**Hand-over note after customer visit: banjo ukulele**

The customer supplies ukulele clubs. Their players are drowned out by singers and pianos and ask for a banjo ukulele: four strings tuned G-C-E-A, with a small drum for a body. They want a dry, short note that reaches the listeners, not the player's lap.

- **Volume and cost:** 800 a year, at a works cost of 150 euros or less.
- **Case:** must fit the one they stock, 550 x 195 x 85 mm inside, with strings on. Mass up to 900 g.
- **Head:** 152 mm (6 in), the size their repair bench keeps. Heads slacken with age and damp, so the player must be able to draw one down at least 5 mm beyond its first setting, with the 1/4 in (6.35 mm) tubular hexagon key they sell.
- **Strings:** ordinary nylon sets, 0.6 to 0.9 mm thick, pulling up to 150 N together. Changing one must not mean unscrewing anything.
- **Hands:** many players are children. Nut to fourth fret 75 mm at most; strings at least 7 mm apart at the nut; string height over the twelfth fret 2.3 to 3.3 mm.
- **Notes:** at least 15 frets, each in tune within 5 cents.
- **Tuning:** must hold against the string, yet turn by hand at 0.35 N m or less.
- **Rough use:** a forward push of 60 N at the nut, with the strings at full pull, must do no damage.
- **Surroundings:** heated rooms in winter and fairs in summer. Wood will shrink and swell. No rain.

We are an ordinary small instrument works: wood and metal lathes, saws, routers, a mill, presses, gluing and a lacquer room. Outside firms cast, spin, forge, mould, cold-head, laser-cut, bend and plate for us, and catalogue houses sell fixings, wire, veneers and tuning gear.

The designer's answer:

**How long a string**

The fourth fret lies at 0.206 of the scale, so a reach of 75 mm allows a scale of up to 363 mm. That would also just fit the case, but pull rises with the square of length. At 315 mm the reach is 65 mm, and the A string pulls 0.00032 kg/m x (2 x 0.315 m x 440 Hz)² = 25 N. An ordinary set pulls about 92 N; at 363 mm it would pull about 122 N, all of it on a thin skin and a small neck joint. I take 315 mm and design for the full 150 N.

**A drum that can be tightened**

The head is calfskin, 0.3 mm thick, for the dry note. Plastic would ignore damp but ring longer. The skin is tucked round a 3 mm brass wire hoop, and a brass tension hoop, 3.5 x 8 mm, presses on that bead. Ten hooks draw the hoop down. Each passes through a shoe on the rim to a nut behind it, which takes the customer's key.

Ten hooks straddle both neck and tailpiece. With twelve, the nearest hook heads would come within 18.6 mm of the centreline, where the heel is 20 mm wide a side. Eight would each carry a quarter more. I rate each hook at 200 N, twice a usual playing tension.

The skin's bead may sink 6.4 mm before it meets a step in the heel. The hooks have 10 mm of thread left above their nuts, so the step is the limit.

**Holding the hooks on a wooden wall**

A cast aluminium rim with a 4 mm wall would weigh 260 g against about 130 g for 8 mm of maple plywood, and would take the instrument to some 940 g. Plywood it is, turned from a drum shell, 52 mm deep.

A hook pulls 7.3 mm outside its shoe's seat, so the shoe tips. About the edge of its 7.8 mm foot, its screw must hold 200 x 7.3 / 3.9 = 370 N. The foot alone has 15 mm² of wood round its hole and would crush it at 25 MPa. A 14 mm steel washer, sunk in the rim, gives 120 mm².

A single cast ring could replace the ten shoes, but it needs a pattern and a large turning. The shoes come straight from hexagon bar.

**Throwing the sound forward**

Left open, the back plays into the player's lap. A bowl round the pot would have 10 mm a side for gap and wall together inside the case, and would need pressing tools or much turning. The cost aim decides for a flat plywood disc, 153 mm across and 6 mm thick, standing 6 mm behind the rim on four spacers. Sound leaves through the gap.

**A neck that must not fold**

A neck whose wood runs on across the pot needs a blank some 150 mm longer and hand fitting at the tail. I bolt the neck on instead.

The strings pass 23 mm above the heel's upper bearing edge: 150 N x 23 mm = 3.5 N m. The push adds 60 N x 212 mm = 12.7 N m. Two M6 hanger bolts sit 7 and 24 mm below that edge, so the lower takes 16.2 N m x 24 / (24² + 7²) = 620 N. Under its 12 mm washer, once that has bedded into the hollow wall, that is 7.8 MPa; maple starts to dent at about 10. Its 25 mm of full thread shears the heel's wood at 620 / (π x 6 x 25) = 1.3 MPa, which maple bears several times over. The second bolt also stops the neck twisting.

The lower bolt runs on through a coupling nut and an M6 rod to the tail wall. Nuts on both sides of that wall push or pull the rim slightly and so trim the string height. Spring washers at the neck follow the wood as it dries.

The neck is maple and leans back 2 degrees. Where the heel begins to swell it is 14.7 mm deep and sees about 14 MPa, without counting the fingerboard.

**Strings at the tail**

The tailpiece is 1.2 mm brass sheet, hooked over the tension hoop and held at its foot by the rod's cap nut. A knot goes in through a 3.2 mm eye and slides up behind a narrow slot, so nothing is unscrewed.

When the hoop has sunk fully, the strings pull 9.2 mm above its edge: 150 x 9.2 on a 32 x 1.2 mm section is 180 MPa. Across the four eyes only 11.5 mm of width is left. If the cap nut merely holds the foot, with 39 N, 18.5 mm below them, that makes 39 x 18.5 / 2.8 = 260 MPa. The sheet must therefore be half-hard; annealed brass would bend.

**Pegs that hold by friction**

Wooden taper pegs need reaming one by one, and slip or jam as the wood moves. Bought geared pegs would take a large share of 150 euros. I choose a plain steel post turning in brass sleeves, with a screw that squeezes the peghead between the post's collar and the button.

One string at 37.5 N on a 2.95 mm radius unwinds with 0.11 N m. A squeeze of 75 N, with friction of about 0.25 at two faces whose radii add up to 8 mm, holds 0.15 N m. Tuning up then takes about 0.26 N m.

A spring washer keeps the squeeze as the wood shrinks. For that the button must slide on its square, so the socket is 4.7 mm on a 4.6 mm post. The price is about 3 degrees of lost motion.

**Frets, nut and bridge**

Eighteen frets fit. A nineteenth would fall 2 mm from the rim, past the board's end. The rosewood board is 4 mm thick, the frets are nickel silver and the dark rosewood nut is 31.5 mm wide, with strings 8 mm apart.

The maple bridge is 12.6 mm high. The strings bend over it by 0.217 rad, so it presses on the skin with up to 150 x 0.217 = 33 N. It stands loose, so that the player can slide it to set the octave.

**Making 800 a year**

- **Wood:** the neck is routed from one blank, with angle fixtures for peghead and heel. All fret slots are sawn from one zero. Fingerboard and neck meet on bare wood; the board is oiled after its last gluing.
- **Hooks, 8,000:** cold-headed, with rolled threads, so the shank has the thread's pitch diameter.
- **Shoes, hook nuts, posts, sleeves:** turned from stock bar.
- **Buttons, 3,200:** moulded in ABS, which repays a small tool.
- **Tailpiece:** laser-cut and bent; a press tool would not pay.
- **Hoops:** rolled. The wire hoop's joint is scarfed and brazed by hand.
- **Bought:** screws, washers, standard nuts, hanger bolts, rod, pins, spacers, dots and strings.

**Order of assembly**

1. Screw the shoes to the rim, each on its washer.
2. Tuck the wet skin round its hoop and dry them as one. Fit head, tension hoop, hooks and nuts; tighten in opposite pairs.
3. Pin and glue the fingerboard to the neck. Add dots, frets and string nut, then pegs and hanger bolts.
4. Bolt on the neck, then fit rod, tailpiece and cap nut while the back is open.
5. Screw on the resonator. String up, with the bridge under the strings.

**Against the brief**

- **Case:** met. 500 mm long, 174 mm over the shoes, 77 mm from strings to back, in 550 x 195 x 85 mm.
- **Mass:** met, 810 g of 900.
- **Head:** met, 152 mm, with 6.4 mm of take-up (5 asked) by the 1/4 in key.
- **String change:** met. The knot slips out of its eye; notches and slots are cut for 0.6 to 0.9 mm.
- **Reach, spacing, frets:** met, at 65 mm (75 at most), 8 mm (7 at least) and 18 (15 at least).
- **Tuning of the frets:** to be tested. A slot 0.2 mm out at fret 18 costs 1731 x 0.2 / 111 = 3 cents. Pressing a string down sharpens it too, the thick C most, and a straight bridge cannot correct each string. That must be worked out, and the bridge's top stepped if the sum passes 5 cents.
- **String height:** not yet shown. It is 3.3 mm before the skin gives, and an estimated 2.7 to 3.0 with ordinary strings. A 150 N set on a slack head takes about 0.8 off: 3.3 - 0.8 = 2.5 mm. With a 12 mm bridge that corner would come to about 2.25, under the 2.3 asked. The corner must still be measured, as the skin's give is estimated, and the bridge's height settled from it.
- **Pegs:** to be tested. Both limits depend on how the button's screw is set.
- **String pull and push:** by sums the neck and its bolts hold; to be tested, with the tailpiece at full take-up.
- **Surroundings and tone:** to be tested. Spring washers follow the wood at neck and pegs; the skin must be tightened again in damp air.
- **Cost:** not costed, so 150 euros is not shown; parts and hours must be priced. Flat resonator, plain pegs and laser-cut tailpiece serve it.

One weak spot remains. At the full 200 N a hook, the wood under a seat washer's edge sees an estimated 12 MPa and may dent a little; at a usual 100 N it sees about 8. This stays open: the washer and its seat must be made wider before release.

design.py (build123d, millimetres) builds the pieces and their assembly, and ends with product, the parts list, where each made piece names the folder of its shop programs. Its other words: bodies: what moves as one, the first standing still; joins: how the copies of a body hold; joints: a tree, each at 0 in the pose drawn; holds_by: the pair that keeps a setting, or hand, or load; cables: drawn only; order: each copy with the way it comes from, and how far; show: about six seconds of the product at work; stands: false if it is held, hung or bolted down; yearly: how many are made in a year; spec: the ratings, loads, sizes and flows of such a product.

FILE: design.py
"""Banjo ukulele. The pot's own axes: x across, y toward the peghead, z out of the head, z = 0 on the bearing edge."""
from math import atan2, cos, degrees, radians, sin, sqrt, tan

from build123d import *


UP = (Align.CENTER, Align.CENTER, Align.MIN)
DOWN = (Align.CENTER, Align.CENTER, Align.MAX)

# Rim and resonator
RIM_R = 76
RIM_WALL, RIM_DEPTH = 8, 52
EDGE_R, EDGE_BEVEL, RIM_BREAK = 2, 4, 0.8  # bearing edge, its inner slope, the back edges
BORE_R = RIM_R - RIM_WALL
PLATE_R, PLATE_T, PLATE_GAP, PLATE_ROUND = 76.5, 6, 6, 2
PLATE_SCREW_D, PLATE_SCREW_L, PLATE_HOLE, PLATE_PILOT, PILOT_DEPTH = 2.5, 25, 2.8, 1.8, 15
PLATE_SCREWS = PolarLocations(RIM_R - RIM_WALL / 2, 4, 45).locations

# Head and hoops
SKIN, WIRE_D, WIRE_PLAY = 0.3, 3, 0.5  # the wrapped flesh hoop slides down the rim with this play a side
HOOP_R, HOOP_T, HOOP_H, HOOP_TOP = 81, 3.5, 8, 1  # low enough to clear a string stopped at the last fret
GROOVE_W, GROOVE_DEPTH, LIP = 2, 1, 0.8
WIRE_R = RIM_R + WIRE_PLAY + SKIN + WIRE_D / 2
HOOP_BORE = HOOP_R - HOOP_T
HOOP_EDGE = 0.4  # the rounded inner edges spare the skin
WIRE_Z = HOOP_TOP - HOOP_H - SKIN - WIRE_D / 2

# Hooks, shoes and nuts
HOOKS, HOOK_PULL = 10, 200  # rated newtons of each
HOOK_ANGLES = [360 / HOOKS * k for k in range(HOOKS)]
HOOK_D, HOOK_THREAD, HOOK_THREAD_L, HOOK_L = 3.55, 4, 18, 40  # M4 rolled on its pitch diameter
HOOK_HEAD_D, HOOK_HEAD_X, HOOK_DOME_R, CLAW, CLAW_SLOT = 5.4, -0.75, 3.5, 0.7, 1
HOOK_R = HOOP_R + 0.1 + HOOK_D / 2
SHOE_AF, SHOE_L, SHOE_Z, SHOE_HOLE = 8, 11.5, -27, 4.3
SHOE_FOOT_D, SHOE_FOOT_L = 7.8, 2.5
SEAT_WASHER_D, WASHER_T, SEAT_D, SEAT_DEPTH = 14, 1.6, 14.5, 2  # a sunk washer spreads the shoe's load on the wood
SHOE_R = RIM_R - SEAT_DEPTH + WASHER_T
SPIGOT_D, SPIGOT_L, SHOE_TAP, SHOE_DRILL = 6.3, 5, 7.3, 8.4
SPIGOT_HOLE, SPIGOT_HOLE_L, SHOE_SCREW_HOLE = 6.5, 5.8, 4.5
HEX_BREAK, END_BREAK = 0.2, 0.3
HOOK_NUT_AF = 6.35  # for a 1/4 inch bracket key
HOOK_NUT_L, NECKING_D, NECKING_L = 12, 5.95, 3  # covers the hook's end through 4 mm of take-up

# Neck: y = 0 at the rim, z = 0 under the fingerboard
NECK_ANGLE, NECK_Z = 2, -2.8
NUT_Y, NUT_W, JOINT_W = 212, 31.5, 40
NUT_T, NUT_H = 4, 5.7
NUT_SECTION = [(0, 0), (NUT_T, 0), (NUT_T, NUT_H - 1.2), (NUT_T / 2, NUT_H), (0, NUT_H)]
NECK_T_NUT, NECK_T_HEEL = 12, 16
HEEL_DEPTH, HEEL_Y, HEEL_RUN, HEEL_SWELL, HEEL_END = 49, 68, 56, 43, -6
FLARE_Y, FLARE_RUN, FLARE, VOLUTE_L = 205, 105, 45, 11  # the neck's blend into the peghead
RELIEF_R, RELIEF_Z = HOOP_R + 0.5, -17  # room for the hoops to sink 6 mm as the skin stretches
PEGHEAD_ANGLE, PEGHEAD_T = 12, 11
BREAK_Y = NUT_Y + NUT_T
PEGHEAD_L = 123.5
CORNERS = [(NUT_W / 2, 22, 45), (26.5, 39, 6), (23, 64, 80), (31.5, 100.5, 20), (9, 116, 30)]  # half width, distance from the nut, radius
PEGS = [(-14.5, 44), (-13.5, 89), (13.5, 89), (14.5, 44)]  # on the peghead's face, from its break
ROD_Z, ROD_HOLE, ROD_L, ROD_OUT, HANGER_PILOT = -41, 6.5, 137, 6.7, 4.5
HANGER_ZS = (ROD_Z, -24)  # two bolts, so that the neck neither rocks nor twists
HANGER_D, HANGER_IN, HANGER_OUT, COUPLER_AF, COUPLER_L = 6, 30, 20, 10, 18

# Fingerboard
SCALE, FRETS, BOARD_T = 315, 18, 4
FRET_W, FRET_H, FRET_BEVEL, FRET_INSET = 1.4, 0.8, 30, 0.2
TANG_W, TANG_H, BARB_W, SLOT_W, SLOT_DEPTH = 0.5, 1.3, 0.8, 0.6, 1.5  # stock fret wire for a 0.6 mm saw cut
PIN_D, PIN_L, PIN_HOLE, PIN_UP, PIN_SEAT, PIN_FRETS = 2, 6, 2.05, 1.8, 2, (2, 15)  # two pins place the board for gluing
DOT_D, DOT_SEAT, DOT_T, DOT_FRETS = 4, 4.1, 1.5, (5, 7, 10)

# Bridge, tailpiece and strings
BRIDGE_L, BRIDGE_TOP_L, BRIDGE_H, BRIDGE_BASE_T, BRIDGE_TOP_T = 57.5, 51, 12.6, 3.5, 1.6
FOOT_L, FOOT_H, ARCH_H, SHOULDER_SAG = 12, 8.5, 4, 0.6
BRIDGE_SECTION = [(0, 0), (BRIDGE_H, 0), (BRIDGE_H, BRIDGE_TOP_T), (0, BRIDGE_BASE_T)]
GAUGES, STRING_PULL = (0.65, 0.9, 0.8, 0.6), 150  # G, C, E, A; rated newtons of all four
NOTCHES, NOTCH_DEPTH = [round(gauge + 0.05, 2) for gauge in GAUGES], 0.8
TAIL_T, TAIL_W, TAIL_LEG_W, TONGUE_L, TONGUE_ARC = 1.2, 29.5, 32, 13.2, 4
TAIL_TOP = HOOP_TOP + 2 * TAIL_T
TAPER_Z, TAPER_END_Z, TAIL_CORNER, LUG_W = -17, -27, 3, 18  # the leg narrows to a lug
CRANK_Z, CRANK_ANGLE, CAP_NUT_H = -28.3, 45, 12  # the lug is cranked in to the rim, under the rod's cap nut
CRANK_END_Z = CRANK_Z - (HOOP_R - RIM_R) / tan(radians(CRANK_ANGLE))
KNOT_Z, EYE_Z, EYE_D, KNOT_SLOTS, KNOT_SINK = -19, -22.5, 3.2, (0.9, 1.1, 1.1, 0.9), 1.9  # keyholes take the knots from outside
STRING_HOLE, STRING_SINK = 1.5, 2.3  # in the posts; countersunk, so that no edge cuts a string
NUT_PITCH, BRIDGE_PITCH, TAIL_PITCH = 8, 11.8, 5

# Friction pegs: z = 0 on the peghead's face
PEG_HOLE, SLEEVE_D, SLEEVE_L, PEG_BORE = 8, 8.1, 5, 6  # the sleeves are knurled
SLEEVE_LEAD = (0.3, 0.8)
FLANGE_D, FLANGE_T, FLANGE_BREAK = 11, 1.2, 0.5
COLLAR_D, COLLAR_T, WAIST_D, CAP_D, CAP_T, POST_H, STRING_HOLE_Z = 8.5, 1.3, 5, 6.5, 2, 10, 6.3
STEM_D, STEM_L, SQUARE, SQUARE_L, POST_TAP, POST_DRILL = 5.95, 21, 4.6, 8, 7, 8.5
CUP_D, CUP_H, CUP_BORE, CUP_FLOOR, FIBRE_D, FIBRE_T = 15, 4, 12.3, 2, 12, 1
HUB_D, BUTTON_L, BUTTON_W, BUTTON_T, PADDLE_L, PADDLE_SET = 10.6, 17, 20, 4, 12.5, 1.5
SOCKET, SOCKET_LEAD = SQUARE + 0.1, 0.3  # a slip fit on the plated square, so that the spring washer can move the button
SOCKET_L, BUTTON_HOLE, RECESS_D, RECESS_L = 8, 3.3, 7.3, 4.5

POSE = Pos(0, 0, RIM_R + TAIL_T + CAP_NUT_H) * Rot(90, 0, 0)
NECK = Pos(0, RIM_R, NECK_Z) * Rot(-NECK_ANGLE, 0, 0)  # on the pot
PEGHEAD = Pos(0, BREAK_Y, 0) * Rot(-PEGHEAD_ANGLE, 0, 0)  # on the neck
BRIDGE_Y = (NECK * Pos(0, NUT_Y - SCALE, BOARD_T)).position.Y


def half_width(y):
    return (JOINT_W + (NUT_W - JOINT_W) * y / NUT_Y) / 2


def fret_y(n):
    return NUT_Y - SCALE * (1 - 2 ** (-n / 12))


def dot_y(n):
    return (fret_y(n - 1) + fret_y(n)) / 2


def across(pitch):
    """Where the four strings lie."""
    return [pitch * (k - 1.5) for k in range(4)]


def radial(angle, r, z):
    """A place on the pot whose z points outward and whose y points out of the head."""
    return Rot(0, 0, angle) * Plane((r, 0, z), x_dir=(0, 1, 0), z_dir=(1, 0, 0)).location


def seat(d):
    """The radius at which a washer's edge meets the inside of the rim."""
    return sqrt(BORE_R**2 - (d / 2) ** 2)


def turned(*points):
    """A half section (radius, z), revolved about z."""
    with BuildPart() as body:
        with BuildSketch(Plane.XZ):
            Polygon(*points, align=None)
        revolve(axis=Axis.Z)
    return body.part


def drilled(d, depth):
    """A blind hole down from z = 0, with the drill's point."""
    return turned((0, 0), (d / 2, 0), (d / 2, -depth), (0, -depth - 0.3 * d))


def sink(d):
    """The countersink of a string's hole, down from z = 0."""
    return turned((0, 0), (d / 2, 0), (0, -d / 2))


def notch(width):
    """A string's notch, with its round floor at y = 0."""
    with BuildSketch() as slot, Locations((0, 2 * NOTCH_DEPTH)):
        SlotOverall(4 * NOTCH_DEPTH, width, rotation=90)
    return slot.sketch


def make_rim():
    """Turned from a length of laminated maple shell; its plies are not drawn"""
    with BuildPart() as rim:
        with BuildSketch(Plane.XZ) as wall:
            Polygon((BORE_R, -RIM_DEPTH), (RIM_R, -RIM_DEPTH), (RIM_R, 0), (BORE_R + EDGE_BEVEL, 0), (BORE_R, -EDGE_BEVEL), align=None)
            fillet(wall.vertices().group_by(Axis.Y)[-1].sort_by(Axis.X)[-1], EDGE_R)
            chamfer(wall.vertices().group_by(Axis.Y)[0], RIM_BREAK)
        revolve(axis=Axis.Z)
        with Locations(*[radial(a, RIM_R, SHOE_Z) for a in HOOK_ANGLES]):
            CounterBoreHole(SPIGOT_HOLE / 2, SEAT_D / 2, SEAT_DEPTH, SPIGOT_HOLE_L)
            Hole(SHOE_SCREW_HOLE / 2, 2 * RIM_WALL)
        with Locations(*BOLT_HOLES):
            Hole(ROD_HOLE / 2, 2 * RIM_WALL)
        with Locations(*[Pos(0, 0, -RIM_DEPTH) * p for p in PLATE_SCREWS]):
            Cylinder(PLATE_PILOT / 2, PILOT_DEPTH, align=UP, mode=Mode.SUBTRACT)
    return rim.part


def skin_line(out):
    """The skin runs over the bearing edge, round the flesh hoop and up inside the tension hoop; out is measured from its rim side."""
    lean, turn = degrees(atan2(WIRE_PLAY, -EDGE_R - WIRE_Z)), HOOP_TOP - HOOP_H + HOOP_EDGE
    with BuildLine() as line:
        edge = CenterArc((RIM_R - EDGE_R, -EDGE_R), EDGE_R + out, 90, lean - 90)
        tuck = CenterArc((WIRE_R, WIRE_Z), WIRE_D / 2 + SKIN - out, 180 + lean, 270 - lean)
        corner = CenterArc((HOOP_BORE + HOOP_EDGE, turn), HOOP_EDGE + out, 270, -90)
        for start, end in (((0, out), edge @ 0), (edge @ 1, tuck @ 0), (tuck @ 1, corner @ 0), (corner @ 1, (HOOP_BORE - out, SKIN))):
            Line(start, end)
    return line.line


def make_head():
    """Drawn flat; under the bridge it sinks about a millimetre"""
    with BuildPart() as head:
        with BuildSketch(Plane.XZ):
            with BuildLine():
                add([skin_line(0), skin_line(SKIN)])
                Line((0, 0), (0, SKIN))
                Line((HOOP_BORE, SKIN), (HOOP_BORE - SKIN, SKIN))
            make_face()
        revolve(axis=Axis.Z)
    return head.part


def make_flesh_hoop():
    with BuildPart() as hoop:
        Torus(WIRE_R, WIRE_D / 2)  # its scarfed and brazed joint is dressed flush, and lies under the tailpiece
    return hoop.part


def make_tension_hoop():
    with BuildPart() as hoop:
        with BuildSketch():
            Circle(HOOP_R)
            Circle(HOOP_BORE, mode=Mode.SUBTRACT)
        extrude(amount=-HOOP_H)  # its welded seam is turned flush, and lies under the tailpiece
        fillet(hoop.edges().filter_by(GeomType.CIRCLE).group_by(SortBy.RADIUS)[0], HOOP_EDGE)
        with BuildSketch():
            Circle(HOOP_R - LIP)
            Circle(HOOP_R - LIP - GROOVE_W, mode=Mode.SUBTRACT)
        extrude(amount=-GROOVE_DEPTH, mode=Mode.SUBTRACT)
    return hoop.part


def make_hook():
    """z = 0 lies on the hoop's lip; the claw points to -x."""
    with BuildPart() as hook:
        with Locations((0, 0, -CLAW)):
            Sphere(HOOK_DOME_R, arc_size1=0, align=UP)
        with Locations((HOOK_HEAD_X, 0, 0)):
            Cylinder(HOOK_HEAD_D / 2, 3 * HOOK_DOME_R, mode=Mode.INTERSECT)
        with Locations((-(HOOK_D + CLAW_SLOT) / 2, 0, 0)):
            Box(CLAW_SLOT, 2 * HOOK_HEAD_D, 2 * CLAW, align=DOWN, mode=Mode.SUBTRACT)
        Cylinder(HOOK_D / 2, HOOK_L, align=DOWN)
        with Locations((0, 0, -HOOK_L)):
            Cylinder(HOOK_THREAD / 2, HOOK_THREAD_L, align=UP)
    return hook.part


def hexagon(af, length, ends):
    """Hexagon bar from z = 0 up, flats toward y, with the corners turned off at the ends named (0 lower, 1 upper)."""
    corner = af / sqrt(3) + 0.1
    low, high = (corner - af / 2 + HEX_BREAK if end in ends else 0 for end in (0, 1))
    with BuildPart() as bar:
        with BuildSketch():
            RegularPolygon(af / 2, 6, major_radius=False)
        extrude(amount=length)
        edge = dict.fromkeys([(corner - low, 0), (corner, low), (corner, length - high), (corner - high, length)])
        add(turned((0, 0), *edge, (0, length)), mode=Mode.INTERSECT)
    return bar.part


def make_shoe():
    """z = 0 bears on the washer in the rim."""
    with BuildPart() as shoe:
        with Locations((0, 0, SHOE_FOOT_L)):
            add(hexagon(SHOE_AF, SHOE_L - SHOE_FOOT_L, [0, 1]))
        Cylinder(SHOE_FOOT_D / 2, SHOE_FOOT_L + HEX_BREAK, align=UP)
        Cylinder(SPIGOT_D / 2, SPIGOT_L, align=DOWN)
        chamfer(shoe.edges().sort_by(Axis.Z)[0], END_BREAK)
        with Locations(Pos(0, 0, -SPIGOT_L) * FLIP):
            Cylinder(4 / 2, SHOE_TAP, align=DOWN, mode=Mode.SUBTRACT)  # M4
            add(drilled(3.3, SHOE_DRILL), mode=Mode.SUBTRACT)
        with Locations((0, 0, HOOK_R - SHOE_R)):
            Cylinder(SHOE_HOLE / 2, 2 * SHOE_AF, rotation=(90, 0, 0), mode=Mode.SUBTRACT)
    return shoe.part


def make_hook_nut():
    """z = 0 bears on the shoe."""
    with BuildPart() as nut:
        Cylinder(NECKING_D / 2, NECKING_L, align=UP)
        with Locations((0, 0, NECKING_L)):
            add(hexagon(HOOK_NUT_AF, HOOK_NUT_L - NECKING_L, [0, 1]))
        Cylinder(HOOK_THREAD / 2, HOOK_NUT_L, align=UP, mode=Mode.SUBTRACT)
    return nut.part


def make_resonator():
    """z = 0 is the back."""
    with BuildPart() as plate:
        Cylinder(PLATE_R, PLATE_T, align=DOWN)
        fillet(plate.edges().sort_by(Axis.Z)[-1], PLATE_ROUND)
        with Locations(*PLATE_SCREWS):
            CounterSinkHole(PLATE_HOLE / 2, PLATE_SCREW_D, counter_sink_angle=90)
    return plate.part


def ease(t):
    t = min(max(t, 0), 1)
    return t * t * (3 - 2 * t)


def neck_plan():
    """The outline of neck and peghead, seen from the front."""
    side = [(half_width(HEEL_END), HEEL_END), (NUT_W / 2, NUT_Y), *[(x, NUT_Y + y) for x, y, _ in CORNERS]]
    with BuildSketch() as plan:
        Polygon(*side, (0, NUT_Y + PEGHEAD_L), *[(-x, y) for x, y in reversed(side)], align=None)
        for x, y, radius in CORNERS:
            fillet([v for v in plan.vertices() if abs(abs(v.X) - x) + abs(v.Y - NUT_Y - y) < 0.01], radius)
    return plan.sketch


def neck_body():
    """The plan, cut to the side view, with the back carved."""
    face = lambda along, depth: tuple((PEGHEAD * Pos(0, along, -depth)).position)[1:]
    with BuildPart() as neck:
        extrude(neck_plan(), -HEEL_DEPTH, dir=(0, 0, 1))
        with BuildSketch(Plane.YZ):
            Polygon((HEEL_END - 1, 1), (HEEL_END - 1, -HEEL_DEPTH - 1), (HEEL_Y, -HEEL_DEPTH - 1), (FLARE_Y, -NECK_T_NUT - 2),
                    face(VOLUTE_L, PEGHEAD_T), face(PEGHEAD_L + 5, PEGHEAD_T), face(PEGHEAD_L + 5, 0), face(-5, 0), align=None)
        extrude(amount=JOINT_W, both=True, mode=Mode.INTERSECT)
        for y in range(-10, 350, 10):  # the carved back: half ellipses that swell into heel and peghead
            flare = FLARE * ease((y - FLARE_Y) / FLARE_RUN)
            depth = NECK_T_HEEL + (NECK_T_NUT - NECK_T_HEEL) * y / NUT_Y + HEEL_SWELL * ease((HEEL_Y - y) / HEEL_RUN)
            with BuildSketch(Plane.XZ.offset(-y)):
                Circle(1)
                scale(by=(half_width(y) + 0.2 + flare, depth + flare, 1))
        loft(mode=Mode.INTERSECT)
    return neck.part


def make_neck():
    with BuildPart() as neck:
        add(neck_body())
        with Locations(NECK.inverse()):
            Cylinder(RIM_R, 3 * RIM_DEPTH, mode=Mode.SUBTRACT)
            with Locations((0, 0, RELIEF_Z)):
                Cylinder(RELIEF_R, RIM_DEPTH, align=UP, mode=Mode.SUBTRACT)
            with Locations(*[radial(90, RIM_R - 1, z) for z in HANGER_ZS]):
                Cylinder(HANGER_PILOT / 2, HANGER_IN + 3, align=UP, mode=Mode.SUBTRACT)
        with Locations(*[PEGHEAD * Pos(*p) for p in PEGS]):
            Cylinder(PEG_HOLE / 2, 3 * PEGHEAD_T, mode=Mode.SUBTRACT)
        with Locations(*PINS):
            add(drilled(PIN_HOLE, PIN_L - PIN_UP), mode=Mode.SUBTRACT)
    return neck.part


def board_plan():
    with BuildSketch() as plan:
        Polygon((-JOINT_W / 2, 0), (JOINT_W / 2, 0), (NUT_W / 2, NUT_Y), (-NUT_W / 2, NUT_Y), align=None)
        with Locations((0, -RIM_R)):
            Circle(RELIEF_R, mode=Mode.SUBTRACT)
    return plan.sketch


def make_fingerboard():
    with BuildPart() as board:
        extrude(board_plan(), BOARD_T, dir=(0, 0, 1))
        with Locations(*[(0, fret_y(n), BOARD_T) for n in range(1, FRETS + 1)]):
            Box(2 * JOINT_W, SLOT_W, SLOT_DEPTH, align=DOWN, mode=Mode.SUBTRACT)
        with Locations(*[(0, dot_y(n), BOARD_T) for n in DOT_FRETS]):
            Cylinder(DOT_SEAT / 2, DOT_T, align=DOWN, mode=Mode.SUBTRACT)
        with Locations(*[pin * FLIP for pin in PINS]):
            add(drilled(PIN_HOLE, PIN_SEAT), mode=Mode.SUBTRACT)
    return board.part


def fret_section():
    with BuildSketch() as section:
        Ellipse(FRET_W / 2, FRET_H)
        split(bisect_by=Plane.XZ, keep=Keep.BOTTOM)
        Rectangle(TANG_W, TANG_H, align=(Align.CENTER, Align.MAX))
        with Locations((0, -TANG_H / 2)):  # the barbs bite into the slot's walls; each row is drawn as one ridge
            Polygon((-BARB_W / 2, 0), (-TANG_W / 2, -TANG_H / 3), (TANG_W / 2, -TANG_H / 3), (BARB_W / 2, 0), align=None)
    return section.sketch


def fret_length(n):
    return round(2 * (half_width(fret_y(n)) - FRET_INSET), 1)


def make_fret(n):
    half, slope = fret_length(n) / 2, tan(radians(FRET_BEVEL))
    with BuildPart() as fret:
        with BuildSketch(Plane.YZ):
            add(fret_section())
        extrude(amount=half, both=True)
        with BuildSketch(Plane.XZ):
            Polygon((-half - 2 * slope, -2), (half + 2 * slope, -2), (half - 2 * slope, 2), (2 * slope - half, 2), align=None)
        extrude(amount=FRET_W, both=True, mode=Mode.INTERSECT)
    return fret.part


def make_string_nut():
    """y = 0 lies against the fingerboard; the notches fall away from there, so that the strings sound from that face."""
    with BuildPart() as nut:
        with BuildSketch(Plane.YZ):
            Polygon(*NUT_SECTION, align=None)
        extrude(amount=NUT_W / 2, both=True)
        with BuildSketch(Pos(0, 0, NUT_H - NOTCH_DEPTH) * Rot(90 - PEGHEAD_ANGLE, 0, 0)):
            add([Pos(x, 0) * notch(width) for x, width in zip(across(NUT_PITCH), NOTCHES)])
        extrude(amount=2 * NUT_T, both=True, mode=Mode.SUBTRACT)
    return nut.part


def bridge_front():
    base, top = BRIDGE_L / 2, BRIDGE_TOP_L / 2
    with BuildSketch() as front:
        with BuildLine():
            ThreePointArc((FOOT_L - base, 0), (0, ARCH_H), (base - FOOT_L, 0))
            for side in (-1, 1):
                Polyline((side * (base - FOOT_L), 0), (side * base, 0), (side * base, FOOT_H))
                SagittaArc((side * base, FOOT_H), (side * top, BRIDGE_H), side * SHOULDER_SAG)
            Line((-top, BRIDGE_H), (top, BRIDGE_H))
        make_face()
    return front.sketch


def make_bridge():
    """Lies on its flat side; y is its height."""
    with BuildPart() as bridge:
        with BuildSketch(Plane.YZ):
            Polygon(*BRIDGE_SECTION, align=None)
        extrude(amount=BRIDGE_L / 2, both=True)
        extrude(bridge_front(), BRIDGE_BASE_T, dir=(0, 0, 1), mode=Mode.INTERSECT)
        with BuildSketch():
            add([Pos(x, BRIDGE_H - NOTCH_DEPTH) * notch(width) for x, width in zip(across(BRIDGE_PITCH), NOTCHES)])
        extrude(amount=BRIDGE_BASE_T, mode=Mode.SUBTRACT)
    return bridge.part


def bent(points, t, width):
    """Sheet along a centre line (y, z), bent at an inner radius of one thickness."""
    with BuildPart() as strip:
        with BuildSketch(Plane.YZ):
            with BuildLine():
                FilletPolyline(*points, radius=1.5 * t)
            trace(line_width=t)
        extrude(amount=width / 2, both=True)
    return strip.part

def tail_leg(top, rod):
    """The leg seen from the tail, from the height top down to the lug round the rod's hole."""
    side = [(TAIL_LEG_W / 2, top), (TAIL_LEG_W / 2, TAPER_Z), (LUG_W / 2, TAPER_END_Z), (LUG_W / 2, rod)]
    with BuildSketch() as leg:
        Polygon(*[(-x, z) for x, z in side], *reversed(side), align=None)
        fillet(leg.vertices().filter_by_position(Axis.Y, TAPER_END_Z, TAPER_Z), TAIL_CORNER)
        with Locations((0, rod)):
            Circle(LUG_W / 2)
            Circle(ROD_HOLE / 2, mode=Mode.SUBTRACT)
        for x, width in zip(across(TAIL_PITCH), KNOT_SLOTS):
            with Locations((x, EYE_Z)):
                Circle(EYE_D / 2, mode=Mode.SUBTRACT)
            SlotCenterPoint((x, (EYE_Z + KNOT_Z) / 2), (x, KNOT_Z), width, mode=Mode.SUBTRACT)
    return leg.sketch


def make_tailpiece():
    """The leg bears on the tension hoop, and the rod's cap nut clamps the lug to the rim."""
    leg, lug, top, tip = -HOOP_R - TAIL_T / 2, -RIM_R - TAIL_T / 2, TAIL_TOP - TAIL_T / 2, TONGUE_L - HOOP_R - TAIL_T
    with BuildPart() as tail:
        add(bent([(tip + 1, top), (leg, top), (leg, CRANK_Z), (lug, CRANK_END_Z), (lug, ROD_Z - LUG_W)], TAIL_T, TAIL_LEG_W + 2))
        with BuildSketch(Plane.XZ):
            add(tail_leg(TAIL_TOP + 1, ROD_Z))
        extrude(amount=2 * HOOP_R, mode=Mode.INTERSECT)
        with BuildSketch(Plane.XY.offset(HOOP_TOP + TAIL_T / 2)):
            with Locations((0, TAIL_T - HOOP_R)):
                Rectangle(2 * TAIL_W, 2 * TONGUE_L, align=(Align.CENTER, Align.MIN))
            with BuildLine():
                Polyline((-TAIL_W / 2, tip - TONGUE_ARC), (-TAIL_W / 2, -HOOP_R), (TAIL_W / 2, -HOOP_R), (TAIL_W / 2, tip - TONGUE_ARC))
                ThreePointArc((-TAIL_W / 2, tip - TONGUE_ARC), (0, tip), (TAIL_W / 2, tip - TONGUE_ARC))
            make_face(mode=Mode.SUBTRACT)
        extrude(amount=2 * TAIL_T, mode=Mode.SUBTRACT)
        with Locations(*KNOT_HOLES):
            add(sink(KNOT_SINK), mode=Mode.SUBTRACT)
    return tail.part


def flanged(d, height):
    """A sleeve for the peghead's hole, under a flange that stands on z = 0."""
    return turned((PEG_BORE / 2, -SLEEVE_L), (SLEEVE_D / 2 - SLEEVE_LEAD[0], -SLEEVE_L), (SLEEVE_D / 2, SLEEVE_LEAD[1] - SLEEVE_L), (SLEEVE_D / 2, 0),
                  (d / 2, 0), (d / 2, height - FLANGE_BREAK), (d / 2 - FLANGE_BREAK, height), (PEG_BORE / 2, height))


def make_bushing():
    return flanged(FLANGE_D, FLANGE_T)


def make_friction_cup():
    with BuildPart() as cup:
        add(flanged(CUP_D, CUP_H))
        with Locations((0, 0, CUP_FLOOR)):
            Cylinder(CUP_BORE / 2, CUP_H, align=UP, mode=Mode.SUBTRACT)
    return cup.part


def make_post():
    """It ends short of the socket's floor, so that the screw draws collar and button against bushing and fibre washer."""
    collar, cap = FLANGE_T + COLLAR_T, POST_H - CAP_T
    with BuildPart() as post:
        add(turned((0, -STEM_L), (STEM_D / 2 - END_BREAK, -STEM_L), (STEM_D / 2, END_BREAK - STEM_L), (STEM_D / 2, FLANGE_T), (COLLAR_D / 2, FLANGE_T), (COLLAR_D / 2, collar),
                   (WAIST_D / 2, collar), (WAIST_D / 2, cap), (CAP_D / 2, cap), (CAP_D / 2, POST_H - END_BREAK), (CAP_D / 2 - END_BREAK, POST_H), (0, POST_H)))
        with BuildSketch(Plane.XY.offset(-STEM_L)):
            Circle(STEM_D)
            Rectangle(SQUARE, SQUARE, mode=Mode.SUBTRACT)
        extrude(amount=SQUARE_L, mode=Mode.SUBTRACT)
        with Locations((0, 0, -STEM_L)):
            Cylinder(3 / 2, POST_TAP, align=UP, mode=Mode.SUBTRACT)  # M3
            Cylinder(2.5 / 2, POST_DRILL, align=UP, mode=Mode.SUBTRACT)
        with Locations(*POST_HOLES):
            Cylinder(STRING_HOLE / 2, WAIST_D, align=DOWN, mode=Mode.SUBTRACT)
            add(sink(STRING_SINK), mode=Mode.SUBTRACT)
    return post.part


def button_cores():
    """The square socket, and the screw's hole with the recess for its head and washers."""
    with BuildPart() as socket:
        with BuildSketch():
            Rectangle(SOCKET, SOCKET)
        extrude(amount=SOCKET_L)
        fillet(socket.edges().group_by(Axis.Z)[1] + socket.edges().group_by(Axis.Z)[-1], 0.5)
        with BuildSketch():
            RectangleRounded(SOCKET + 2 * SOCKET_LEAD, SOCKET + 2 * SOCKET_LEAD, 0.5 + SOCKET_LEAD)
        extrude(amount=SOCKET_LEAD, taper=45)
    floor = BUTTON_L - RECESS_L
    pin = turned((0, SOCKET_L), (BUTTON_HOLE / 2, SOCKET_L), (BUTTON_HOLE / 2 + 0.05, floor), (RECESS_D / 2, floor), (RECESS_D / 2 + 0.05, BUTTON_L), (0, BUTTON_L))
    return socket.part, pin


def button_body():
    with BuildPart() as body:
        with BuildSketch(Plane.XZ), Locations((0, BUTTON_L - PADDLE_L / 2 - PADDLE_SET)):
            SlotOverall(BUTTON_W, PADDLE_L)
        extrude(amount=BUTTON_T / 2, both=True, taper=2)
        fillet(body.faces().filter_by(Axis.Y).edges(), 1.5)
        add(turned((0, 0), (HUB_D / 2, 0), (HUB_D / 2, BUTTON_L - 0.5), (HUB_D / 2 - 0.5, BUTTON_L), (0, BUTTON_L)))
        fillet(body.edges(Select.NEW), 0.6)
    return body.part


def make_button():
    """z = 0 bears on the fibre washer."""
    with BuildPart() as button:
        add(button_body())
        add(button_cores(), mode=Mode.SUBTRACT)
    return button.part


# Bought parts
def make_washer(bore, d, t):
    return turned((bore / 2, 0), (d / 2, 0), (d / 2, t), (bore / 2, t))


def make_nut(d, af, length):
    with BuildPart() as nut:
        add(hexagon(af, length, [0, 1]))
        Cylinder(d / 2, length, align=UP, mode=Mode.SUBTRACT)
    return nut.part


def make_cap_nut(d=6, af=10, hexagon_h=4.8, dome_d=9.5, thread_l=7.2):
    with BuildPart() as nut:
        add(hexagon(af, hexagon_h, [0, 1]))
        Cylinder(dome_d / 2, CAP_NUT_H - dome_d / 2, align=UP)
        with Locations((0, 0, CAP_NUT_H - dome_d / 2)):
            Sphere(dome_d / 2, arc_size1=0, align=UP)
        Cylinder(d / 2, thread_l, align=UP, mode=Mode.SUBTRACT)
    return nut.part


def make_pan_screw(d, length, head_d, head_h):
    with BuildPart() as screw:
        add(turned((0, -length), (d / 2, -length), (d / 2, 0), (head_d / 2, 0), (head_d / 2, 0.45 * head_h), (0.29 * head_d, head_h), (0, head_h)))
        with Locations(Pos(0, 0, head_h), Pos(0, 0, head_h) * Rot(0, 0, 90)):
            Box(0.5 * head_d, 0.2 * d, head_h / 2, align=DOWN, mode=Mode.SUBTRACT)
    return screw.part


def make_wood_screw(d, length):
    return turned((0, -length), (d / 2, 1.2 * d - length), (d / 2, -d / 2), (d, 0), (0, 0))


def make_hanger_bolt():
    return turned((0, -HANGER_IN), (HANGER_D / 2, 5 - HANGER_IN), (HANGER_D / 2, HANGER_OUT), (0, HANGER_OUT))


def make_rod():
    return turned((0, -ROD_L), (HANGER_D / 2, -ROD_L), (HANGER_D / 2, 0), (0, 0))


def make_pin():
    return turned((0, 0), (PIN_D / 2 - 0.2, 0), (PIN_D / 2, 0.2), (PIN_D / 2, PIN_L - 0.2), (PIN_D / 2 - 0.2, PIN_L), (0, PIN_L))


def make_dot():
    return turned((0, -DOT_T), (DOT_D / 2, -DOT_T), (DOT_D / 2, 0), (0, 0))


FLIP = Rot(0, 180, 0)
ON_NECK = POSE * NECK
ON_PEGS = [ON_NECK * PEGHEAD * Pos(*p) for p in PEGS]
PINS = [Pos(0, dot_y(n), 0) for n in PIN_FRETS]
BOLT_HOLES = [*[radial(90, RIM_R, z) for z in HANGER_ZS], radial(270, RIM_R, ROD_Z)]
KNOT_HOLES = [radial(270, HOOP_R + TAIL_T, KNOT_Z) * Pos(x, 0, 0) for x in across(TAIL_PITCH)]
POST_HOLES = [radial(a, WAIST_D / 2, STRING_HOLE_Z) for a in (0, 180)]
BUTTON_Z = -PEGHEAD_T - CUP_FLOOR - FIBRE_T
RECESS_Z, BUTTON_WASHER_T, SPRING_WASHER_T = BUTTON_Z - BUTTON_L + RECESS_L, 0.5, 0.8
WASHER_R, SHOE_WASHER_T, LOCK_WASHER_T = seat(12), 1, 1.6
NECK_NUT_R = WASHER_R - WASHER_T - LOCK_WASHER_T
PLATE_BACK = -RIM_DEPTH - PLATE_GAP - PLATE_T

if __name__ == "__main__":
    hook, shoe, hook_nut, seat_washer = make_hook(), make_shoe(), make_hook_nut(), make_washer(6.4, SEAT_WASHER_D, WASHER_T)
    shoe_washer, shoe_screw = make_washer(4.3, 12, SHOE_WASHER_T), make_pan_screw(4, 10, 8, 3.1)
    washer, nut, hanger_bolt, pin = make_washer(6.4, 12, WASHER_T), make_nut(6, 10, 5.2), make_hanger_bolt(), make_pin()
    lock_washer = make_washer(6.1, 11.8, LOCK_WASHER_T)  # split, 3.2 high when free; drawn as a ring, pressed flat
    spacer, plate_screw, dot = make_washer(2.7, 5, PLATE_GAP), make_wood_screw(PLATE_SCREW_D, PLATE_SCREW_L), make_dot()
    bushing, cup, post, button = make_bushing(), make_friction_cup(), make_post(), make_button()
    fibre, button_screw = make_washer(6.4, FIBRE_D, FIBRE_T), make_pan_screw(3, 12, 5.6, 2.4)
    button_washer = make_washer(3.2, 7, BUTTON_WASHER_T)
    spring_washer = make_washer(3.1, 6.2, SPRING_WASHER_T)  # split, 1.6 high when free; drawn as a ring, pressed flat
    fret = lambda n: ON_NECK * Pos(0, fret_y(n), BOARD_T) * make_fret(n)
    assembly = Compound(children=[
        POSE * make_rim(),  # Rim-1
        POSE * make_head(),  # Head-1
        POSE * Pos(0, 0, WIRE_Z) * make_flesh_hoop(),  # Flesh hoop-1
        POSE * Pos(0, 0, HOOP_TOP) * make_tension_hoop(),  # Tension hoop-1
        *[POSE * Rot(0, 0, a) * Pos(HOOK_R, 0, HOOP_TOP) * hook for a in HOOK_ANGLES],  # Hook
        *[POSE * radial(a, RIM_R - SEAT_DEPTH, SHOE_Z) * seat_washer for a in HOOK_ANGLES],  # Seat washer
        *[POSE * radial(a, SHOE_R, SHOE_Z) * shoe for a in HOOK_ANGLES],  # Shoe
        *[POSE * Rot(0, 0, a) * Pos(HOOK_R, 0, SHOE_Z - SHOE_AF / 2) * FLIP * hook_nut for a in HOOK_ANGLES],  # Hook nut
        *[POSE * radial(a, WASHER_R, SHOE_Z) * FLIP * shoe_washer for a in HOOK_ANGLES],  # Shoe washer
        *[POSE * radial(a, WASHER_R - SHOE_WASHER_T, SHOE_Z) * FLIP * shoe_screw for a in HOOK_ANGLES],  # Shoe screw
        POSE * Pos(0, 0, PLATE_BACK) * FLIP * make_resonator(),  # Resonator-1
        *[POSE * Pos(0, 0, -RIM_DEPTH) * p * FLIP * spacer for p in PLATE_SCREWS],  # Spacer
        *[POSE * Pos(0, 0, PLATE_BACK) * p * FLIP * plate_screw for p in PLATE_SCREWS],  # Resonator screw
        ON_NECK * make_neck(),  # Neck-1
        *[ON_NECK * p * Pos(0, 0, PIN_UP - PIN_L) * pin for p in PINS],  # Board pin
        ON_NECK * make_fingerboard(),  # Fingerboard-1
        ON_NECK * Pos(0, NUT_Y, 0) * make_string_nut(),  # String nut-1
        *[ON_NECK * Pos(0, dot_y(n), BOARD_T) * dot for n in DOT_FRETS],  # Dot
        fret(1),  # Fret 1-1
        fret(2),  # Fret 2-1
        fret(3),  # Fret 3-1
        fret(4),  # Fret 4-1
        fret(5),  # Fret 5-1
        fret(6),  # Fret 6-1
        fret(7),  # Fret 7-1
        fret(8),  # Fret 8-1
        fret(9),  # Fret 9-1
        fret(10),  # Fret 10-1
        fret(11),  # Fret 11-1
        fret(12),  # Fret 12-1
        fret(13),  # Fret 13-1
        fret(14),  # Fret 14-1
        fret(15),  # Fret 15-1
        fret(16),  # Fret 16-1
        fret(17),  # Fret 17-1
        fret(18),  # Fret 18-1
        *[POSE * radial(90, RIM_R, z) * FLIP * hanger_bolt for z in HANGER_ZS],  # Hanger bolt
        *[POSE * p * Pos(0, 0, WASHER_R - RIM_R) * FLIP * washer for p in BOLT_HOLES],  # Rod washer
        *[POSE * radial(90, NECK_NUT_R, z) * lock_washer for z in HANGER_ZS],  # Lock washer
        POSE * radial(90, NECK_NUT_R, ROD_Z) * FLIP * make_nut(6, COUPLER_AF, COUPLER_L),  # Coupling nut-1
        POSE * radial(270, RIM_R + ROD_OUT, ROD_Z) * make_rod(),  # Rod-1
        POSE * radial(270, WASHER_R - WASHER_T, ROD_Z) * FLIP * nut,  # Rod nut-1
        POSE * radial(90, NECK_NUT_R, HANGER_ZS[1]) * FLIP * nut,  # Neck nut-1
        POSE * make_tailpiece(),  # Tailpiece-1
        POSE * radial(270, RIM_R + TAIL_T, ROD_Z) * make_cap_nut(),  # Tail nut-1
        POSE * Pos(0, BRIDGE_Y - BRIDGE_TOP_T, SKIN) * Rot(90, 180, 0) * make_bridge(),  # Bridge-1
        *[p * bushing for p in ON_PEGS],  # Bushing
        *[p * post for p in ON_PEGS],  # Post
        *[p * Pos(0, 0, -PEGHEAD_T) * FLIP * cup for p in ON_PEGS],  # Friction cup
        *[p * Pos(0, 0, BUTTON_Z) * fibre for p in ON_PEGS],  # Fibre washer
        *[p * Pos(0, 0, BUTTON_Z) * FLIP * button for p in ON_PEGS],  # Button
        *[p * Pos(0, 0, RECESS_Z) * FLIP * button_washer for p in ON_PEGS],  # Button washer
        *[p * Pos(0, 0, RECESS_Z - BUTTON_WASHER_T) * FLIP * spring_washer for p in ON_PEGS],  # Spring washer
        *[p * Pos(0, 0, RECESS_Z - BUTTON_WASHER_T - SPRING_WASHER_T) * FLIP * button_screw for p in ON_PEGS],  # Button screw
    ])


def made(name, material, finish, **more):
    return {name: {"folder": name.lower().replace(" ", "_"), "material": material, "finish": finish, **more}}


def thread(male, d, pitch, z0, z1):
    return {"male": male, "d": d, "pitch": pitch, "from": [0, 0, z0], "to": [0, 0, z1]}


def each(name, count):
    return [f"{name}-{k + 1}" for k in range(count)]


def way(place, z=1):
    """The direction of a place's z axis in the product."""
    return list(place.z_axis.direction * z)


def put(copies, direction, travel):
    return {"put": copies if isinstance(copies, list) else [copies], "from": direction, "travel": travel}


def string(k):
    """From its knot in the tailpiece's keyhole, over bridge and nut, three turns round its post and through the hole."""
    r, side = GAUGES[k] / 2, -1 if k < 2 else 1
    tail, leg = across(TAIL_PITCH)[k], -HOOP_R - TAIL_T - r
    coil = WAIST_D / 2 + r
    corners = [POSE * Pos(*p) for p in [(tail, 1 - HOOP_R, KNOT_Z), (tail, leg, KNOT_Z), (tail, leg, TAIL_TOP - TAIL_T), (tail, -HOOP_R, TAIL_TOP + r),
                                        (across(BRIDGE_PITCH)[k], BRIDGE_Y - BRIDGE_TOP_T / 2, SKIN + BRIDGE_H - NOTCH_DEPTH + r)]]
    floor = ON_NECK * Pos(across(NUT_PITCH)[k], NUT_Y, NUT_H - NOTCH_DEPTH + r) * Rot(-PEGHEAD_ANGLE, 0, 0)
    corners += [floor, floor * Pos(0, NUT_T, 0), ON_PEGS[k] * Pos(-side * coil, 0, FLANGE_T + COLLAR_T + r)]
    knot = [POSE * radial(270, HOOP_R - 2 * r - 0.2 * step, KNOT_Z) * Pos(tail, 0, 0) * Rot(0, 0, 90 * step) * Pos(2 * r, 0, 0) for step in range(6, 0, -1)]
    through = [["frame", list(place.position), list(-place.y_axis.direction)] for place in knot]
    for a, b in zip(corners, corners[1:]):
        run = (b.position - a.position).normalized()
        through += [["frame", list(p), list(run)] for p in (a.position + run * 0.6, b.position - run * 0.6)]
    for quarter in range(1, 13):
        place = ON_PEGS[k] * Rot(0, 0, -side * 90 * quarter) * Pos(-side * coil, 0, FLANGE_T + COLLAR_T + r + quarter * 0.28)
        through.append(["frame", list(place.position), list(place.y_axis.direction)])
    end = ON_PEGS[k] * Pos(side * (coil + 1), 0, STRING_HOLE_Z)
    through.append([f"{STRING_NAMES[k]} peg", list(end.position), list(end.x_axis.direction * side)])
    return {"d": GAUGES[k], "finish": "white plastic", "through": through}


FRONT, BACK, TAIL, TOP = way(POSE), way(POSE, -1), [0, 0, -1], [0, 0, 1]
PEG_FRONT, PEG_BACK = way(ON_PEGS[0]), way(ON_PEGS[0], -1)
FRET_NAMES = [f"Fret {n}" for n in range(1, FRETS + 1)]
STRING_NAMES = ["G", "C", "E", "A"]
BUTTON_STACK = ("Button", "Button washer", "Spring washer", "Button screw")
product = {
    "name": "Banjo ukulele",
    "yearly": 800,
    "pieces": {
        **made("Rim", "plywood", "#6b3a18 paint"),  # maple plies; stain and clear lacquer, as on resonator and neck
        **made("Head", "leather", "#e9e0cb leather"),  # calfskin vellum
        **made("Flesh hoop", "brass C260", "brass"),
        **made("Tension hoop", "brass C260", "nickel"),
        **made("Hook", "bolt steel 23MnB4", "nickel", threads=[thread(True, 4, 0.7, -HOOK_L, HOOK_THREAD_L - HOOK_L)]),
        **made("Shoe", "brass C360", "nickel"),
        **made("Hook nut", "brass C360", "nickel", threads=[thread(False, 4, 0.7, 0, HOOK_NUT_L)]),
        **made("Resonator", "plywood", "#6b3a18 paint"),
        **made("Neck", "maple", "#2a170e paint"),
        **made("Fingerboard", "rosewood", "rosewood"),
        **made("String nut", "rosewood", "#1e1512 wood"),
        **{name: made(name, "nickel silver", "nickel silver")[name] for name in FRET_NAMES},
        **made("Bridge", "maple", "maple"),
        **made("Tailpiece", "brass C260", "nickel"),
        **made("Bushing", "brass C360", "nickel"),
        **made("Post", "free-cutting steel 11SMnPb30", "nickel"),
        **made("Friction cup", "brass C360", "nickel"),
        **made("Button", "ABS", "#ece4cf plastic"),
        "Shoe washer": {"bought": "large or penny washer ISO7093 M4, 12 x 1, zinc steel", "material": "mild steel", "finish": "zinc steel", "grams": 0.8},
        "Seat washer": {"bought": "washer BS 4320 form C, M6, 14 x 1.6, nickel-plated steel", "material": "mild steel", "finish": "nickel", "grams": 1.5},
        "Shoe screw": {"bought": "ISO7045 M4x10"},
        "Spacer": {"bought": "round spacer M2.5 x 6, plain, outside 5, nickel-plated brass", "material": "brass", "finish": "nickel", "grams": 0.7},
        "Resonator screw": {"bought": "WOOD 2.5x25"},
        "Dot": {"bought": "pearl inlay dot 4 x 1.5", "material": "mother-of-pearl", "finish": "#d5d8dc plastic", "grams": 0.05},
        "Board pin": {"bought": f"ISO2338 {PIN_D}x{PIN_L}"},
        "Hanger bolt": {"bought": "hanger bolt M6 x 50, zinc steel", "material": "zinc steel", "finish": "zinc steel", "grams": 6.7,
                        "threads": [thread(True, 6, 1, 0, HANGER_OUT), thread(True, 6, -2.6, 0, -HANGER_IN)]},
        "Rod washer": {"bought": "ISO7089 M6"},
        "Coupling nut": {"bought": "coupling nut DIN6334 M6 x 18", "material": "zinc steel", "finish": "zinc steel", "grams": 8, "threads": [thread(False, 6, 1, 0, COUPLER_L)]},
        "Rod": {"bought": f"ROD M6x{ROD_L}"},
        "Rod nut": {"bought": "ISO4032 M6"},
        "Neck nut": {"bought": "ISO4032 M6"},
        "Lock washer": {"bought": "spring lock washer M6, DIN 127 B, 6.1 x 11.8 x 1.6", "material": "spring steel", "finish": "zinc steel", "grams": 0.9},
        "Tail nut": {"bought": "DIN1587 M6"},
        "Fibre washer": {"bought": "vulcanised fibre washer M6, 12 x 1", "material": "vulcanised fibre", "finish": "#7a2f22 plastic", "grams": 0.1},
        "Button washer": {"bought": "ISO7089 M3"},
        "Spring washer": {"bought": "spring lock washer M3, DIN 127 B, 3.1 x 6.2 x 0.8", "material": "spring steel", "finish": "zinc steel", "grams": 0.11},
        "Button screw": {"bought": "ISO7045 M3x12"},
    },
    "bodies": {"frame": ["Rim-1"], **{f"{s} peg": [f"{name}-{k}" for name in ("Post", *BUTTON_STACK)] for k, s in enumerate(STRING_NAMES, 1)}},
    "joins": [
        ["Fingerboard-1", "Neck-1", "glue"],
        ["String nut-1", "Neck-1", "glue"],
        *[[f"{name}-1", "Fingerboard-1", "glue"] for name in FRET_NAMES],  # pressed in over a bead of glue: the barbs hold, 0.2 wider than the slot
        *[[copy, "Neck-1", "glue"] for copy in each("Board pin", 2)],
        *[[copy, "Fingerboard-1", "glue"] for copy in each("Dot", 3)],
        *[[copy, "Neck-1", "press"] for copy in each("Bushing", 4) + each("Friction cup", 4)],
    ],

    # The hook nuts (6 mm of take-up), the rod's nuts and the button screws are set with a tool, and stand here as set
    "joints": [{"name": f"tune {s}", "type": "hinge", "on": "frame", "moves": f"{s} peg", "at": list(ON_PEGS[k].position), "axis": PEG_FRONT,
                "holds_by": [f"Fibre washer-{k + 1}", f"Button-{k + 1}"]} for k, s in enumerate(STRING_NAMES)],
    "cables": [string(k) for k in range(4)],
    "order": [
        {"put": ["Rim-1"]},
        *[put(f"{name}-{k}", way(POSE * radial(a, 0, 0), side), 15) for k, a in enumerate(HOOK_ANGLES, 1) for name, side in (("Seat washer", 1), ("Shoe", 1), ("Shoe washer", -1), ("Shoe screw", -1))],
        {"group": "head", "steps": [{"put": ["Head-1"]}, put("Flesh hoop-1", FRONT, 20)]},  # pushed down over the wet skin, whose edge is then tucked round it; they dry as one
        put("@head", FRONT, 20),
        put("Tension hoop-1", FRONT, 20),
        put(each("Hook", HOOKS), FRONT, 50),
        put(each("Hook nut", HOOKS), BACK, 20),
        {"group": "neck", "steps": [
            {"put": ["Neck-1"]},
            put(each("Board pin", 2), way(ON_NECK), 10),
            put("Fingerboard-1", way(ON_NECK), 10),  # bare wood on bare wood
            put(each("Dot", 3), way(ON_NECK), 10),
            put([f"{name}-1" for name in FRET_NAMES], way(ON_NECK), 10),  # pressed in, levelled and dressed
            put("String nut-1", way(ON_NECK), 10),  # the board is oiled only now, after the last gluing
            put(each("Bushing", 4), PEG_FRONT, 10),
            put(each("Friction cup", 4), PEG_BACK, 10),
            put(each("Post", 4), PEG_FRONT, 30),
            *[put(each(name, 4), PEG_BACK, 25) for name in ("Fibre washer", *BUTTON_STACK)],
            put(each("Hanger bolt", 2), TAIL, 40)]},
        put("@neck", TOP, 40),
        put(each("Rod washer", 2), TAIL, 20),
        put(each("Lock washer", 2), TAIL, 20),
        put("Neck nut-1", TAIL, 20),
        put("Coupling nut-1", TAIL, 20),
        put("Rod washer-3", TOP, 10),  # washer and nut go on the rod's end as it comes through the wall
        put("Rod nut-1", TOP, 10),
        put("Rod-1", TAIL, ROD_L + 10),
        put("Tailpiece-1", TAIL, 20),
        put("Tail nut-1", TAIL, 20),
        put(each("Spacer", 4), BACK, 10),
        put("Resonator-1", BACK, 10),
        put(each("Resonator screw", 4), BACK, 30),
        put("Bridge-1", FRONT, 15),  # the strings alone press it on the skin, and it is slid to set the octave; it stands here as set
    ],
    "show": [{"move": {f"tune {s}": 180 if k < 2 else -180}, "seconds": 1.5} for k, s in enumerate(STRING_NAMES)],
    "stands": False,
    "spec": {"grams": 810, "loads": [
        {"on": "Neck-1", "newtons": STRING_PULL, "way": TAIL, "at": list((ON_NECK * Pos(0, NUT_Y, NUT_H)).position)},
        {"on": "Tailpiece-1", "newtons": STRING_PULL, "way": TOP, "at": list((POSE * Pos(0, -HOOP_R, TAIL_TOP)).position)},
        {"on": "Shoe-1", "newtons": HOOK_PULL, "way": FRONT, "at": list((POSE * Pos(HOOK_R, 0, SHOE_Z - SHOE_AF / 2)).position)},
        {"joint": "tune C", "newton_metres": 0.3}]},
}
